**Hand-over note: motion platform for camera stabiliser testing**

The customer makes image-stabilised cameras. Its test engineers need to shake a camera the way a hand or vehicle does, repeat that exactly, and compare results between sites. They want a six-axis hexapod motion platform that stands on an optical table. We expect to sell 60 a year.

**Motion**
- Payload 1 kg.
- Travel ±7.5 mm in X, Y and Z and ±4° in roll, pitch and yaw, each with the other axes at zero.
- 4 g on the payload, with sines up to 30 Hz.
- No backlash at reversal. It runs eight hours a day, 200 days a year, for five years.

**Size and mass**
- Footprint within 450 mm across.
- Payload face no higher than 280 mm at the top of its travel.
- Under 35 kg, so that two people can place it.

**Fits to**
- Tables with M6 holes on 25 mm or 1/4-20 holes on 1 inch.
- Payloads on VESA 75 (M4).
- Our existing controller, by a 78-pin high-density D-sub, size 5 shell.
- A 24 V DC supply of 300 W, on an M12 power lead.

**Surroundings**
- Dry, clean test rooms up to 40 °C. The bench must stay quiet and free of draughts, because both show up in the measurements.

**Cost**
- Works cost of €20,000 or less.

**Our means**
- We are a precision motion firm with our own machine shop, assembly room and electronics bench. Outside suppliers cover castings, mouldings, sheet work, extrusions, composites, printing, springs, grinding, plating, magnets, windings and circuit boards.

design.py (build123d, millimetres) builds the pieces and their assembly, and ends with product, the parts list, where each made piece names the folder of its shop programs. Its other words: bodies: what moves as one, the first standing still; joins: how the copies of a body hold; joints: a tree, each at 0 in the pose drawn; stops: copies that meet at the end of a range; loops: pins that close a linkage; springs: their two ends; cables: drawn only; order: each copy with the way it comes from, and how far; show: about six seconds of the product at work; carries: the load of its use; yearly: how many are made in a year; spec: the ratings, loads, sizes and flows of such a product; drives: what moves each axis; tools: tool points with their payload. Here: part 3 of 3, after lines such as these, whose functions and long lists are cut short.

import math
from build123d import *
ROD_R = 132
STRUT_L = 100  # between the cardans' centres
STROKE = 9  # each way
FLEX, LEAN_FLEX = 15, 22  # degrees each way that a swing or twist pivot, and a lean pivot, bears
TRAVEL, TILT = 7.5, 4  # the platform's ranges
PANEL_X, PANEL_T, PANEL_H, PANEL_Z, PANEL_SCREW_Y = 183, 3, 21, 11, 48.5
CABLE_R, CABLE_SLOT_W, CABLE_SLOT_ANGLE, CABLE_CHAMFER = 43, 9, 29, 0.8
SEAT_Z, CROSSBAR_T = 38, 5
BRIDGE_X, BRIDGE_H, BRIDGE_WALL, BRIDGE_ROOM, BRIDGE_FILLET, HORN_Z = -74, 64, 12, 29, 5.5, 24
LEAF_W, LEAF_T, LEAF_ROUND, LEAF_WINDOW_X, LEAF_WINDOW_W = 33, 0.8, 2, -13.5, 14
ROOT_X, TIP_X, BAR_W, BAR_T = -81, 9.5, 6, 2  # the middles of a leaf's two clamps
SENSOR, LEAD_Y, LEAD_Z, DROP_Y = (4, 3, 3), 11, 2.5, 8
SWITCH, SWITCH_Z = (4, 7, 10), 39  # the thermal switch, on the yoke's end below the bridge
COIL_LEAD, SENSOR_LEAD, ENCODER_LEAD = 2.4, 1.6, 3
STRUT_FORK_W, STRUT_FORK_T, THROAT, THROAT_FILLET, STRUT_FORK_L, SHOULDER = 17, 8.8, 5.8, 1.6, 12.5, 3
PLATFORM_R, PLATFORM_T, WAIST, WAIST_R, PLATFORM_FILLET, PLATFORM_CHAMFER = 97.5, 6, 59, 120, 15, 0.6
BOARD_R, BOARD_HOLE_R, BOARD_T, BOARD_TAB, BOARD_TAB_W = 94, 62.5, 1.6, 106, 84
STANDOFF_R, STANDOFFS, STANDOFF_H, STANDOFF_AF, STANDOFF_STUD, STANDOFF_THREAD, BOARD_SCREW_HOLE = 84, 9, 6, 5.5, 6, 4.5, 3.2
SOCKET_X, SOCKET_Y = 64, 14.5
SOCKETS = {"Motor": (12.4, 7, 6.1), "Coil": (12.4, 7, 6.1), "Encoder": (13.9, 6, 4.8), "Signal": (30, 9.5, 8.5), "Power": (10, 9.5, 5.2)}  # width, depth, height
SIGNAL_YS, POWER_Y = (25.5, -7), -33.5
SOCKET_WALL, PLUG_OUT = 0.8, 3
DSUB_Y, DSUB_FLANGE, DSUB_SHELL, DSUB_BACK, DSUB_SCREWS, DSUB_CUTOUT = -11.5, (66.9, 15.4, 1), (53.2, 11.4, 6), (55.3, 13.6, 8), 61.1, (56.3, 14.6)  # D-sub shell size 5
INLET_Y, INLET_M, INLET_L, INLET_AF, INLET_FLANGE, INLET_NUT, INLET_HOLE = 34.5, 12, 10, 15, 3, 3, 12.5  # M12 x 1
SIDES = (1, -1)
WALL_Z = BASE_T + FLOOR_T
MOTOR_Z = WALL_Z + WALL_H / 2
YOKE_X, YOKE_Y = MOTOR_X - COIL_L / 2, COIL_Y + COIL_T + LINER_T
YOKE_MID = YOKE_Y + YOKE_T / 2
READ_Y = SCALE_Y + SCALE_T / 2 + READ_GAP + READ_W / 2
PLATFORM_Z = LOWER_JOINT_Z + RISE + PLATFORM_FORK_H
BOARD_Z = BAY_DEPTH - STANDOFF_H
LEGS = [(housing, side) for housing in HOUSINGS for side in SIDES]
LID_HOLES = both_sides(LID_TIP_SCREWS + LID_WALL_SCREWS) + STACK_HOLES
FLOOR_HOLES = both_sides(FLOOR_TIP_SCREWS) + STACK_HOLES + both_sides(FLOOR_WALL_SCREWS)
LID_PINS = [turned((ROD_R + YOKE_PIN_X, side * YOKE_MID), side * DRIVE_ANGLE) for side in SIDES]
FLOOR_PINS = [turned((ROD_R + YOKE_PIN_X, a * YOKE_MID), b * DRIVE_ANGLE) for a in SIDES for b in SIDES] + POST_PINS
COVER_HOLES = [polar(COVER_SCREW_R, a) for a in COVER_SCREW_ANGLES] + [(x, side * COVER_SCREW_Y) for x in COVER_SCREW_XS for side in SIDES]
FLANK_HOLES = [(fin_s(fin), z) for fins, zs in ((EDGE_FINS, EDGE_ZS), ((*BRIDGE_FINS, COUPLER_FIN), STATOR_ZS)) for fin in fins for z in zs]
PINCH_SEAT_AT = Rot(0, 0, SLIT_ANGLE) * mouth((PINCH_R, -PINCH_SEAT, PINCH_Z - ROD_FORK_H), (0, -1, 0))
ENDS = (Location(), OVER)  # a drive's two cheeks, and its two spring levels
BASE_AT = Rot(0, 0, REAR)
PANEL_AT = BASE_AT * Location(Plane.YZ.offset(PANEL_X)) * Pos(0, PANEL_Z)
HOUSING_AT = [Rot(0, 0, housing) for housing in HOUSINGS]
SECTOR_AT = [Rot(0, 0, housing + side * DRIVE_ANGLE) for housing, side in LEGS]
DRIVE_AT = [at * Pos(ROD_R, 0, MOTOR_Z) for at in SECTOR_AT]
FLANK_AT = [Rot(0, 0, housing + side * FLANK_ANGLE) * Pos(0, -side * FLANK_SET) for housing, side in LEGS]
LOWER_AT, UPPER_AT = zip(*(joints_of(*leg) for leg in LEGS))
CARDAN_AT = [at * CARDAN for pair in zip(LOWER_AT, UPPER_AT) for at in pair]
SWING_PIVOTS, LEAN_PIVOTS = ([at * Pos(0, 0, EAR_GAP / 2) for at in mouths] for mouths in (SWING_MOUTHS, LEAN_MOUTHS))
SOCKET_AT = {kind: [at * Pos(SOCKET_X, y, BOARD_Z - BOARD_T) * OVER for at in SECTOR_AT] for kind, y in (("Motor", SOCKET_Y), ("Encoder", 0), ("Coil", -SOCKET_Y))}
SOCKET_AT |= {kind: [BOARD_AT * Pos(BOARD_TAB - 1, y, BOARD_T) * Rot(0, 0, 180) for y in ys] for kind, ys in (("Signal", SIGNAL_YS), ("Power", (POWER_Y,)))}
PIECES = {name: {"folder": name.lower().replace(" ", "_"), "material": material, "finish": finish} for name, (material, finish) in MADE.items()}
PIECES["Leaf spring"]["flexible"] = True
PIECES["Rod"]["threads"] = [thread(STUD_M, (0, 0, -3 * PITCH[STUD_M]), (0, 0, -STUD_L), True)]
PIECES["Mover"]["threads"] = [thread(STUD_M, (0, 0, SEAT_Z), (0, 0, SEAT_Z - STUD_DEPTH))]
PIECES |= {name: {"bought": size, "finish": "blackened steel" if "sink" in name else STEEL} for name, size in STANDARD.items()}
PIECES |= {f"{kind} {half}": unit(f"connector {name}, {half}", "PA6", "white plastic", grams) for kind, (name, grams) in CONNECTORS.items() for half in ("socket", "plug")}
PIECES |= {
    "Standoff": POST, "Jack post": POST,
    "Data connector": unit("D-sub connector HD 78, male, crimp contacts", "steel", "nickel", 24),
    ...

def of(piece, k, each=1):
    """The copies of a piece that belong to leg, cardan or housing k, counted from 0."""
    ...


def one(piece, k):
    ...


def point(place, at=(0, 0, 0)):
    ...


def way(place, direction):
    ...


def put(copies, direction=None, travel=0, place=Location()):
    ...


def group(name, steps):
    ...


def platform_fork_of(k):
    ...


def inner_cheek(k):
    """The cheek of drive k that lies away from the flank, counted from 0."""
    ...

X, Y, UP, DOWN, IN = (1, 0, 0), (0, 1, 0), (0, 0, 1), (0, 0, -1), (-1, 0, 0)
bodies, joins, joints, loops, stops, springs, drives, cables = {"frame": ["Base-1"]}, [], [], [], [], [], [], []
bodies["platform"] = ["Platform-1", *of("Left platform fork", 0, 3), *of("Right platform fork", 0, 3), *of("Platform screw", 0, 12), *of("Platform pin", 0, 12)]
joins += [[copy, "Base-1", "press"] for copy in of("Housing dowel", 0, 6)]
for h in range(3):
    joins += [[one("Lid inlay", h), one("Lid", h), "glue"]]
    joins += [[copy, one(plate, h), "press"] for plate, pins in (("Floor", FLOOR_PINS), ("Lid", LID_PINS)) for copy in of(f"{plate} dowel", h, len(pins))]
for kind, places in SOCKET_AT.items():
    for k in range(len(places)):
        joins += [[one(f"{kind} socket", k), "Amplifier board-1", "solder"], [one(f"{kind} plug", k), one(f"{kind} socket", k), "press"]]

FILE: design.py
for k in range(6):
    n, low, high = k + 1, 2 * k, 2 * k + 1
    root, tip = low, high  # the clamps on the bridge, and those on the mover
    sleeves, cores = ([of(f"Pivot {half}", c, 2) + of(f"Lean {half}", c, 2) for c in (low, high)] for half in ("sleeve", "core"))
    ears = [of("Ear screw", c, 2) for c in (low, high)]
    magnets = of("Pole magnet", k, 4) + of("Flux magnet", k, 2)
    clamps = of("Clamp bar", tip, 2) + of("Bar screw", tip, 4) + of("Leaf dowel", tip, 4)
    bodies[f"mover {n}"] = [one("Mover", k), *magnets, one("Encoder scale", k), *clamps, one("Rod", k), one("Rod fork", k), one("Pinch screw", k), *sleeves[0][:2]]
    bodies[f"lower spider {n}"] = [one("Spider", low), *cores[0]]
    bodies[f"strut {n}"] = [one("Strut tube", k), one("Strut fork", low), one("Lower fitting", k), one("Upper fitting", k), one("Twist sleeve", k), *sleeves[0][2:], *ears[0], one("Jaw screw", low)]
    bodies[f"strut head {n}"] = [one("Strut fork", high), one("Twist core", k), *sleeves[1][2:], *ears[1], one("Jaw screw", high)]
    bodies[f"upper spider {n}"] = [one("Spider", high), *cores[1]]
    bodies["platform"] += sleeves[1][:2]

    joins += [[copy, one("Mover", k), "glue"] for copy in magnets + [one("Encoder scale", k)]]
    for c in (2 * k, 2 * k + 1):
        joins += [[one(a, c), one(b, c), "glue"] for a, b in (("Coil liner", "Yoke"), ("Coil", "Coil liner"), ("Coil", "Yoke"))] + [[copy, one("Yoke", c), "press"] for copy in of("Bridge dowel", c, 2)]
    joins += [[one("Thermistor", k), one("Coil", low), "glue"], [one("Grommet", k), one("Stator bridge", k), "glue"]]
    joins += [[one("Thermal switch", k), one("Yoke", inner_cheek(k)), "glue"]]
    joins += [[copy, one("Stator bridge", k), "press"] for copy in of("Leaf dowel", root, 4)] + [[copy, one("Mover", k), "press"] for copy in of("Leaf dowel", tip, 4)]
    # The pipes' legs slide in the couplers in heat paste, so that the clamp can carry their bows into the paste in the wall's grooves.
    joins += [[copy, one("Pipe clamp", k), "glue"] for copy in of("Heat pipe", k, 3) + of("Buffer", k, 2)]
    joins += [[one("Rod fork", k), one("Rod", k), "clamp"]]
    # A strut's ends go in wet with retaining compound, and the jaws are drawn shut before it sets. The bond alone bears 200 N for good (41 mm2 at 5 MPa),
    # the jaw alone 150 N with 400 N in its screw; a strut sees 65 N at the drives' peak force.
    joins += [[one("Strut fork", c), one(end, k), how] for c, end in ((low, "Lower fitting"), (high, "Twist core")) for how in ("clamp", "glue")]
    joins += [[one(end, k), one("Strut tube", k), "glue"] for end in ("Lower fitting", "Upper fitting")] + [[one("Twist sleeve", k), one("Upper fitting", k), "glue"]]
    joins += [[copy, platform_fork_of(k), "glue"] for copy in of("Platform pin", k, 2)]
    # Thread locker on the screws that move, or hold a spring or a buffer
    locked = [(of("Bar screw", tip, 4) + [one("Rod", k)], one("Mover", k)), (of("Bar screw", root, 4), one("Stator bridge", k)), ([one("Pinch screw", k)], one("Rod fork", k)), (of("Platform screw", k, 2), platform_fork_of(k))]
    locked += [(ears[end] + [one("Jaw screw", c)], one("Strut fork", c)) for end, c in enumerate((low, high))] + [(of("Pipe screw", k, 2), one("Pipe clamp", k))]
    joins += [[copy, other, "glue"] for copies, other in locked for copy in copies]
    # The pivots go in dry to their shoulders, on a key that turns their springs to the strut's axis, with a 0.3 shim at each ear; only then is glue fed to their seats.
    for end, (c, end_fork) in enumerate(((low, one("Rod fork", k)), (high, platform_fork_of(k)))):
        joins += [[copy, one("Spider", c), "glue"] for copy in cores[end]] + [[copy, end_fork, "glue"] for copy in sleeves[end][:2]]

    joints.append({"name": f"drive {n}", "type": "slide", "on": "frame", "moves": f"mover {n}", "at": point(DRIVE_AT[k]), "axis": list(UP), "range": [-STROKE, STROKE]})
    for side, c in zip(SIDES, (low, high)):
        level = side * (SEAT_Z + LEAF_T / 2)
        springs.append({"copy": one("Leaf spring", c), "from": ["frame", point(DRIVE_AT[k], (ROOT_X, 0, level))], "to": [f"mover {n}", point(DRIVE_AT[k], (TIP_X, 0, level))]})
    chain = [f"mover {n}", f"lower spider {n}", f"strut {n}", f"strut head {n}", f"upper spider {n}", "platform"]
    hinges = (("lower swing", low, X, FLEX), ("lower lean", low, Y, LEAN_FLEX), ("twist", high, UP, FLEX), ("upper lean", high, Y, LEAN_FLEX), ("upper swing", high, X, FLEX))
    for step, (name, c, axis, most) in enumerate(hinges):
        pin = {"at": point(CARDAN_AT[c], (0, 0, STRUT_FORK_L * (axis == UP))), "axis": way(CARDAN_AT[c], axis)}
        if k and chain[step + 1] == "platform":  # one loop pin for each of the two pivots on this axis
            loops += [{"between": chain[step:], **pin, "at": point(CARDAN_AT[c] * pivot)} for pivot in SWING_PIVOTS]
        else:
            joints.append({"name": f"{name} {n}", "type": "hinge", "on": chain[step], "moves": chain[step + 1], "range": [-most, most], **pin})
    stops += [{"joint": f"drive {n}", "at": side * STROKE, "between": [one("Mover", k), one("Buffer", c)]} for side, c in zip(SIDES, (high, low))]
    # 15.5 N/A at mid-stroke and 10.5 at the ends; 1.8 A rated, 3 A peak. At the top of the stroke leaves, weight and payload take 11 of the 19 N left there.
    drives.append({"joint": f"drive {n}", "by": [one("Coil", low), one("Flux magnet", low)], "rated": 28, "peak": 46, "speed": 300, "brake": False})


def drive_steps(k):
    """The mover hangs on both leaves before any iron comes near its magnets. The bridge screws are tightened with both cheeks standing on a surface plate."""
    d, steps, root, tip = DRIVE_AT[k], [], 2 * k, 2 * k + 1

    def clamp(end, level, out):
        return [put(one("Clamp bar", 2 * end + level), out, 15), put(of("Bar screw", 2 * end + level, 2), out, 15)]

    def dowels(end):
        return [put(of("Leaf dowel", 2 * end + level, 2), out, 10) for level, out in enumerate((UP, DOWN))]

    for c, end in enumerate(ENDS, 2 * k):
        cheek = [put(one("Yoke", c)), put(of("Bridge dowel", c, 2), IN, 10, d), put(one("Coupler", c), Y, 20, d * end)]
        cheek += [put(copies, (0, -1, 0), 25, d * end) for copies in (of("Coupler screw", c, 2), one("Coil liner", c), one("Coil", c))]
        cheek += [put(one("Thermal switch", k), IN, 10, d)] * (c == inner_cheek(k))
        steps.append(group(f"cheek {c + 1}", cheek + [put(one("Thermistor", k), IN, 10, d)] * (c == 2 * k)))
    magnets = [put(copy, (0, side, 0), 25, d) for side, c in zip(SIDES, (2 * k, 2 * k + 1)) for copy in (*of("Pole magnet", c, 2), one("Flux magnet", c))]
    steps.append(group(f"paddle {k + 1}", [put(one("Mover", k)), *dowels(tip), *magnets, put(one("Encoder scale", k), Y, 20, d)]))
    steps.append(group(f"pipes {k + 1}", [put(one("Pipe clamp", k)), put(of("Heat pipe", k, 3), X, 15, d), *(put(copy, out, 15) for copy, out in zip(of("Buffer", k, 2), (UP, DOWN)))]))
    own = [put(one("Stator bridge", k)), *dowels(root), put(one("Encoder head", k), X, 25, d), put(of("Encoder screw", k, 2), IN, 30, d), put(one("Grommet", k), IN, 20, d),
           put(one("Leaf spring", 2 * k), UP, 15), *clamp(root, 0, UP), put(f"@paddle {k + 1}", DOWN, 90), *clamp(tip, 0, UP),
           put(one("Leaf spring", 2 * k + 1), DOWN, 15), *clamp(root, 1, DOWN), *clamp(tip, 1, DOWN), put(one("Rod", k), UP, 20),
           put(f"@cheek {2 * k + 1}", X, 70, d), put(f"@cheek {2 * k + 2}", X, 70, d), put(of("Bridge screw", k, 4), IN, 45, d), put(f"@pipes {k + 1}", X, 60, d)]
    return steps + [group(f"drive unit {k + 1}", own)]


def housing_steps(h):
    pair, at = (2 * h, 2 * h + 1), HOUSING_AT[h]
    steps = [step for k in pair for step in drive_steps(k)]
    steps.append(group(f"lid {h + 1}", [put(one("Lid", h)), put(of("Lid dowel", h, len(LID_PINS)), DOWN, 15), put(one("Lid inlay", h), UP, 10)]))
    screws = of("Floor screw", h, len(FLOOR_HOLES))
    own = [put(one("Floor", h)), put(of("Floor dowel", h, len(FLOOR_PINS)), UP, 15), put(one("Tip post", h), UP, 20), put(screws[:2], DOWN, 25)]
    own += [put(f"@drive unit {k + 1}", UP, 110) for k in pair]
    own += [put(screws[2:6], DOWN, 25), put(one("Wall", h), X, 60, at), put(screws[6:], DOWN, 25), *(put(of(screw, k, 2), X, 25, SECTOR_AT[k]) for screw in ("Wall screw", "Pipe screw") for k in pair)]
    own += [put(f"@lid {h + 1}", UP, 30), put(of("Lid screw", h, len(LID_HOLES)), UP, 25)]
    for k, side, sink in zip(pair, SIDES, ("Left flank sink", "Right flank sink")):
        own += [put(copies, (0, side, 0), 20, FLANK_AT[k]) for copies in (one(sink, h), of("Flank sink screw", k, len(FLANK_HOLES)), one("Vent plate", k), of("Vent screw", k, 2))]
        own += [put(copies, X, 30, SECTOR_AT[k]) for copies in (one("Outer sink", k), of("Outer sink screw", k, 4))]
    return steps + [group(f"housing {h + 1}", own)]


def leg_steps(k):
    low, high = CARDAN_AT[2 * k], CARDAN_AT[2 * k + 1]
    steps = []
    for c, end_fork in ((2 * k, one("Rod fork", k)), (2 * k + 1, platform_fork_of(k))):
        at = CARDAN_AT[c]
        pivots = [put([one(f"{kind} {half}", 2 * c + n) for half in ("sleeve", "core")], UP, 12, at * p) for kind, places in (("Pivot", SWING_PIVOTS), ("Lean", LEAN_PIVOTS)) for n, p in enumerate(places)]
        steps.append(group(f"cardan {c + 1}", [put(end_fork), put(one("Spider", c), UP, 15, at), *pivots[:2], put(one("Strut fork", c), UP, 15, at), *pivots[2:], put(of("Ear screw", c, 2), X, 10, at)]))
    own = [put(one("Strut tube", k)), put(one("Lower fitting", k), DOWN, 20, low), put(one("Upper fitting", k), DOWN, 20, high), put([one("Twist sleeve", k), one("Twist core", k)], DOWN, 10, high)]
    for c in (2 * k, 2 * k + 1):
        own += [put(f"@cardan {c + 1}", DOWN, 15, CARDAN_AT[c]), put(one("Jaw screw", c), X, 12, CARDAN_AT[c])]
    return steps + [group(f"leg {k + 1}", own + [put(one("Pinch screw", k), UP, 12, LOWER_AT[k] * PINCH_SEAT_AT)])]

order = [put("Base-1"), put(of("Housing dowel", 0, 6), UP, 15)]
for h in range(3):
    order += [*housing_steps(h), put(f"@housing {h + 1}", UP, 130), put(of("Hold-down screw", h, 4), DOWN, 45)]
order += [
    put(of("Standoff", 0, STANDOFFS), DOWN, 35),
    group("board", [put("Amplifier board-1"), put([one(f"{kind} socket", k) for kind, places in SOCKET_AT.items() for k in range(len(places))], DOWN, 15)]),
    put("@board", DOWN, 25), put(of("Board screw", 0, STANDOFFS), DOWN, 25),
    group("panel", [put("Connector panel-1"), put("Data connector-1", UP, 20, PANEL_AT), put(of("Jack post", 0, 2), UP, 15, PANEL_AT), put("Power inlet-1", UP, 20, PANEL_AT), put("Inlet nut-1", DOWN, 15, PANEL_AT)]),
    put("@panel", X, 30, BASE_AT), put(of("Panel screw", 0, 2), X, 25, BASE_AT),
    *({"put": [one(f"{kind} plug", k)], "path": [way(at, (-SOCKETS[kind][1] - 1, 0, 0)), [0, 0, -25]]} for kind, places in SOCKET_AT.items() for k, at in enumerate(places)),
    put("Bottom cover-1", DOWN, 15), put(of("Cover screw", 0, len(COVER_HOLES)), DOWN, 15),
]
# The drives hold their rods at the top of the stroke, where the pinch screws stand 11 above the lids, and a gauge holds the platform over the legs.
# Each leg is swung under its holes and pinned on its own; that turns its rod fork to its heading, and only then is its pinch screw tightened.
for k in range(6):
    order += [*leg_steps(k), put(f"@leg {k + 1}", UP, 30)]
order.append(put("Platform-1", UP, 20))
for k in range(6):
    order += [put(of("Platform pin", k, 2), UP, 15), put(of("Platform screw", k, 2), UP, 15)]


def lead(d, finish, place, *rows):
    return {"d": d, "finish": finish, "through": [["frame", point(place, at), way(place, heading)] for at, heading in rows]}


def drive_lead(k, d, finish, start, kind, y, drop_r=CABLE_R):
    """From a coil, thermistor or read head through the bridge's window, down the cable slot and out to its plug."""
    (x, y0, z), bend = start, 11
    z, drop_y, plug_z = z + MOTOR_Z, max(-DROP_Y, min(y0, DROP_Y)), BOARD_Z - BOARD_T - SOCKETS[kind][2] / 2
    return lead(d, finish, SECTOR_AT[k], ((ROD_R + x, y0, z), IN), ((drop_r + bend, y0, z), IN), ((drop_r, y0, z - bend), DOWN), ((drop_r, drop_y, WALL_Z), DOWN), ((drop_r, drop_y, plug_z + bend), DOWN),
                ((drop_r + bend, (drop_y + y) / 2, plug_z), (1, (y - drop_y) / bend, 0)), ((SOCKET_X - PLUG_OUT, y, plug_z), X))


def switch_lead(k):
    """From a thermal switch along the floor, below the lower spring's clamp, and down the cable slot to the coil's plug."""
    y0, z, drop_r, drop_y, bend, turn = -LEGS[k][1] * YOKE_MID, WALL_Z + 2, CABLE_R - 2, -1, 8, 11
    y, plug_z = 2.5 - SOCKET_Y, BOARD_Z - BOARD_T - SOCKETS["Coil"][2] / 2
    return lead(SENSOR_LEAD, "white plastic", SECTOR_AT[k], ((ROD_R + YOKE_X - SWITCH[0], y0, z), IN), ((drop_r + bend, drop_y, z), IN), ((drop_r, drop_y, z - bend), DOWN), ((drop_r, drop_y, plug_z + turn), DOWN),
                ((drop_r + turn, (drop_y + y) / 2, plug_z), (1, (y - drop_y) / turn, 0)), ((SOCKET_X - PLUG_OUT, y, plug_z), X))


# Rails: 24 V, 12.5 A (300 W) from the external supply by the M12 inlet, two pins a pole, and 2 x 2.5 mm2 to the board's XT30 socket, then a 15 A fuse.
#   The bridges' 24 V lies behind a MOSFET, and each bridge behind a fast 3 A fuse of its own.
#   5 V, 0.9 A for the encoders from a 1.5 A step-down module behind a 1 A fuse, ahead of the MOSFET, so that the position is kept in a stop.
# Stop: the button at the controller has two contacts. One carries the 24 V loop that keeps the MOSFET on, the other the six bridges' enable line;
#   a broken or earthed wire on either cuts all six drives. The controller reads the switched rail back, and won't restart if it hasn't fallen.
# Each drive: two coils in series (5.2 ohm, 1.8 A rated, 3 A peak) on one DRV8874 bridge (6 A peak), by two twin leads of 0.35 mm2 to its motor and coil sockets;
#   the thermistor's twin lead to the motor socket, and the thermal switch's to the coil socket; the read head's six-core cable to the encoder socket. There is no brake and no fan.
# Heat: the controller opens the enable line when a coil's thermistor reads 120 C, or is open or shorted; that guards the magnets, the winding and their glue.
#   The six thermal switches guard hands: they lie in series in the 24 V loop. Once the rail has fallen, the controller holds the enable line open until someone restarts the drives.
#   If a drive's motor and coil plugs are swapped, the controller reads the closed switch as a shorted thermistor and keeps the drives off.
# Two 28-core ribbons carry PWM, direction, current, temperature, the encoders' BiSS lines, enable, fault, the current limit, the stop loop and the rail's read-back between the board and the D-sub.
for k in range(6):
    cables += [
        drive_lead(k, COIL_LEAD, "red plastic", (YOKE_X, LEAD_Y, -LEAD_Z), "Motor", SOCKET_Y - 2.5, CABLE_R + 0.5),
        drive_lead(k, COIL_LEAD, "red plastic", (YOKE_X, -LEAD_Y, -LEAD_Z), "Coil", -SOCKET_Y - 2.5),
        switch_lead(k),
        drive_lead(k, SENSOR_LEAD, "white plastic", (YOKE_X - SENSOR[0], LEAD_Y, LEAD_Z), "Motor", SOCKET_Y + 2.5, CABLE_R - 2),
        drive_lead(k, ENCODER_LEAD, "black rubber", (BRIDGE_X + BRIDGE_WALL, READ_Y, 0), "Encoder", 0),
    ]
plug_x, panel_back = BOARD_TAB - 1 + PLUG_OUT, PANEL_X + PANEL_T
for y, side in zip(SIGNAL_YS, SIDES):
    cables.append(lead(1, "grey plastic", BASE_AT, ((plug_x, -y, BOARD_Z - BOARD_T - SOCKETS["Signal"][2] / 2), X), ((panel_back - DSUB_BACK[2], DSUB_Y - side * DSUB_BACK[0] / 4, PANEL_Z), X)))
for side, finish in zip(SIDES, ("red plastic", "black plastic")):
    cables.append(lead(3, finish, BASE_AT, ((plug_x, side * 2.5 - POWER_Y, BOARD_Z - BOARD_T - SOCKETS["Power"][2] / 2), X), ((panel_back - INLET_L, INLET_Y + side * 2.5, PANEL_Z), X)))


def pose(x=0, y=0, z=0, roll=0, pitch=0, yaw=0):
    """The six drives' heights for a pose of the platform about the middle of its top face."""
    top = PLATFORM_Z + PLATFORM_T
    moved, heights = Pos(x, y, z + top) * Rot(roll, pitch, yaw) * Pos(0, 0, -top), {}
    for k, (low, high) in enumerate(zip(LOWER_AT, UPPER_AT)):
        gap = (moved * high).position - low.position
        heights[f"drive {k + 1}"] = round(gap.Z - math.sqrt(STRUT_L**2 - gap.X**2 - gap.Y**2), 2)
    return heights


SHOW = [pose(**{axis: side * (TRAVEL if axis in "xyz" else TILT)}) for axis in ("z", "x", "y", "roll", "pitch", "yaw") for side in SIDES] + [pose()]

product = {
    "name": "Six-axis voice-coil hexapod", "yearly": 60, "pieces": PIECES, "bodies": bodies, "joins": joins, "joints": joints, "loops": loops, "stops": stops, "springs": springs, "drives": drives, "cables": cables, "order": order,
    "tools": [{"on": "Platform-1", "at": [0, 0, PLATFORM_Z + PLATFORM_T], "payload_kg": 1}],
    "carries": [{"on": ["Platform-1"], "newtons": 10}],
    "show": [{"move": move, "seconds": 0.5} for move in SHOW],
    "spec": {"grams": 30000, "volts": 24, "watts": 300, "mates": [["Platform-1", "VESA 75"]],
             "loads": [{"on": "Platform-1", "newtons": 49, "way": list(DOWN)}, {"on": "Platform-1", "newtons": 39, "way": list(X)}]},  # 1 kg at 4 g
}
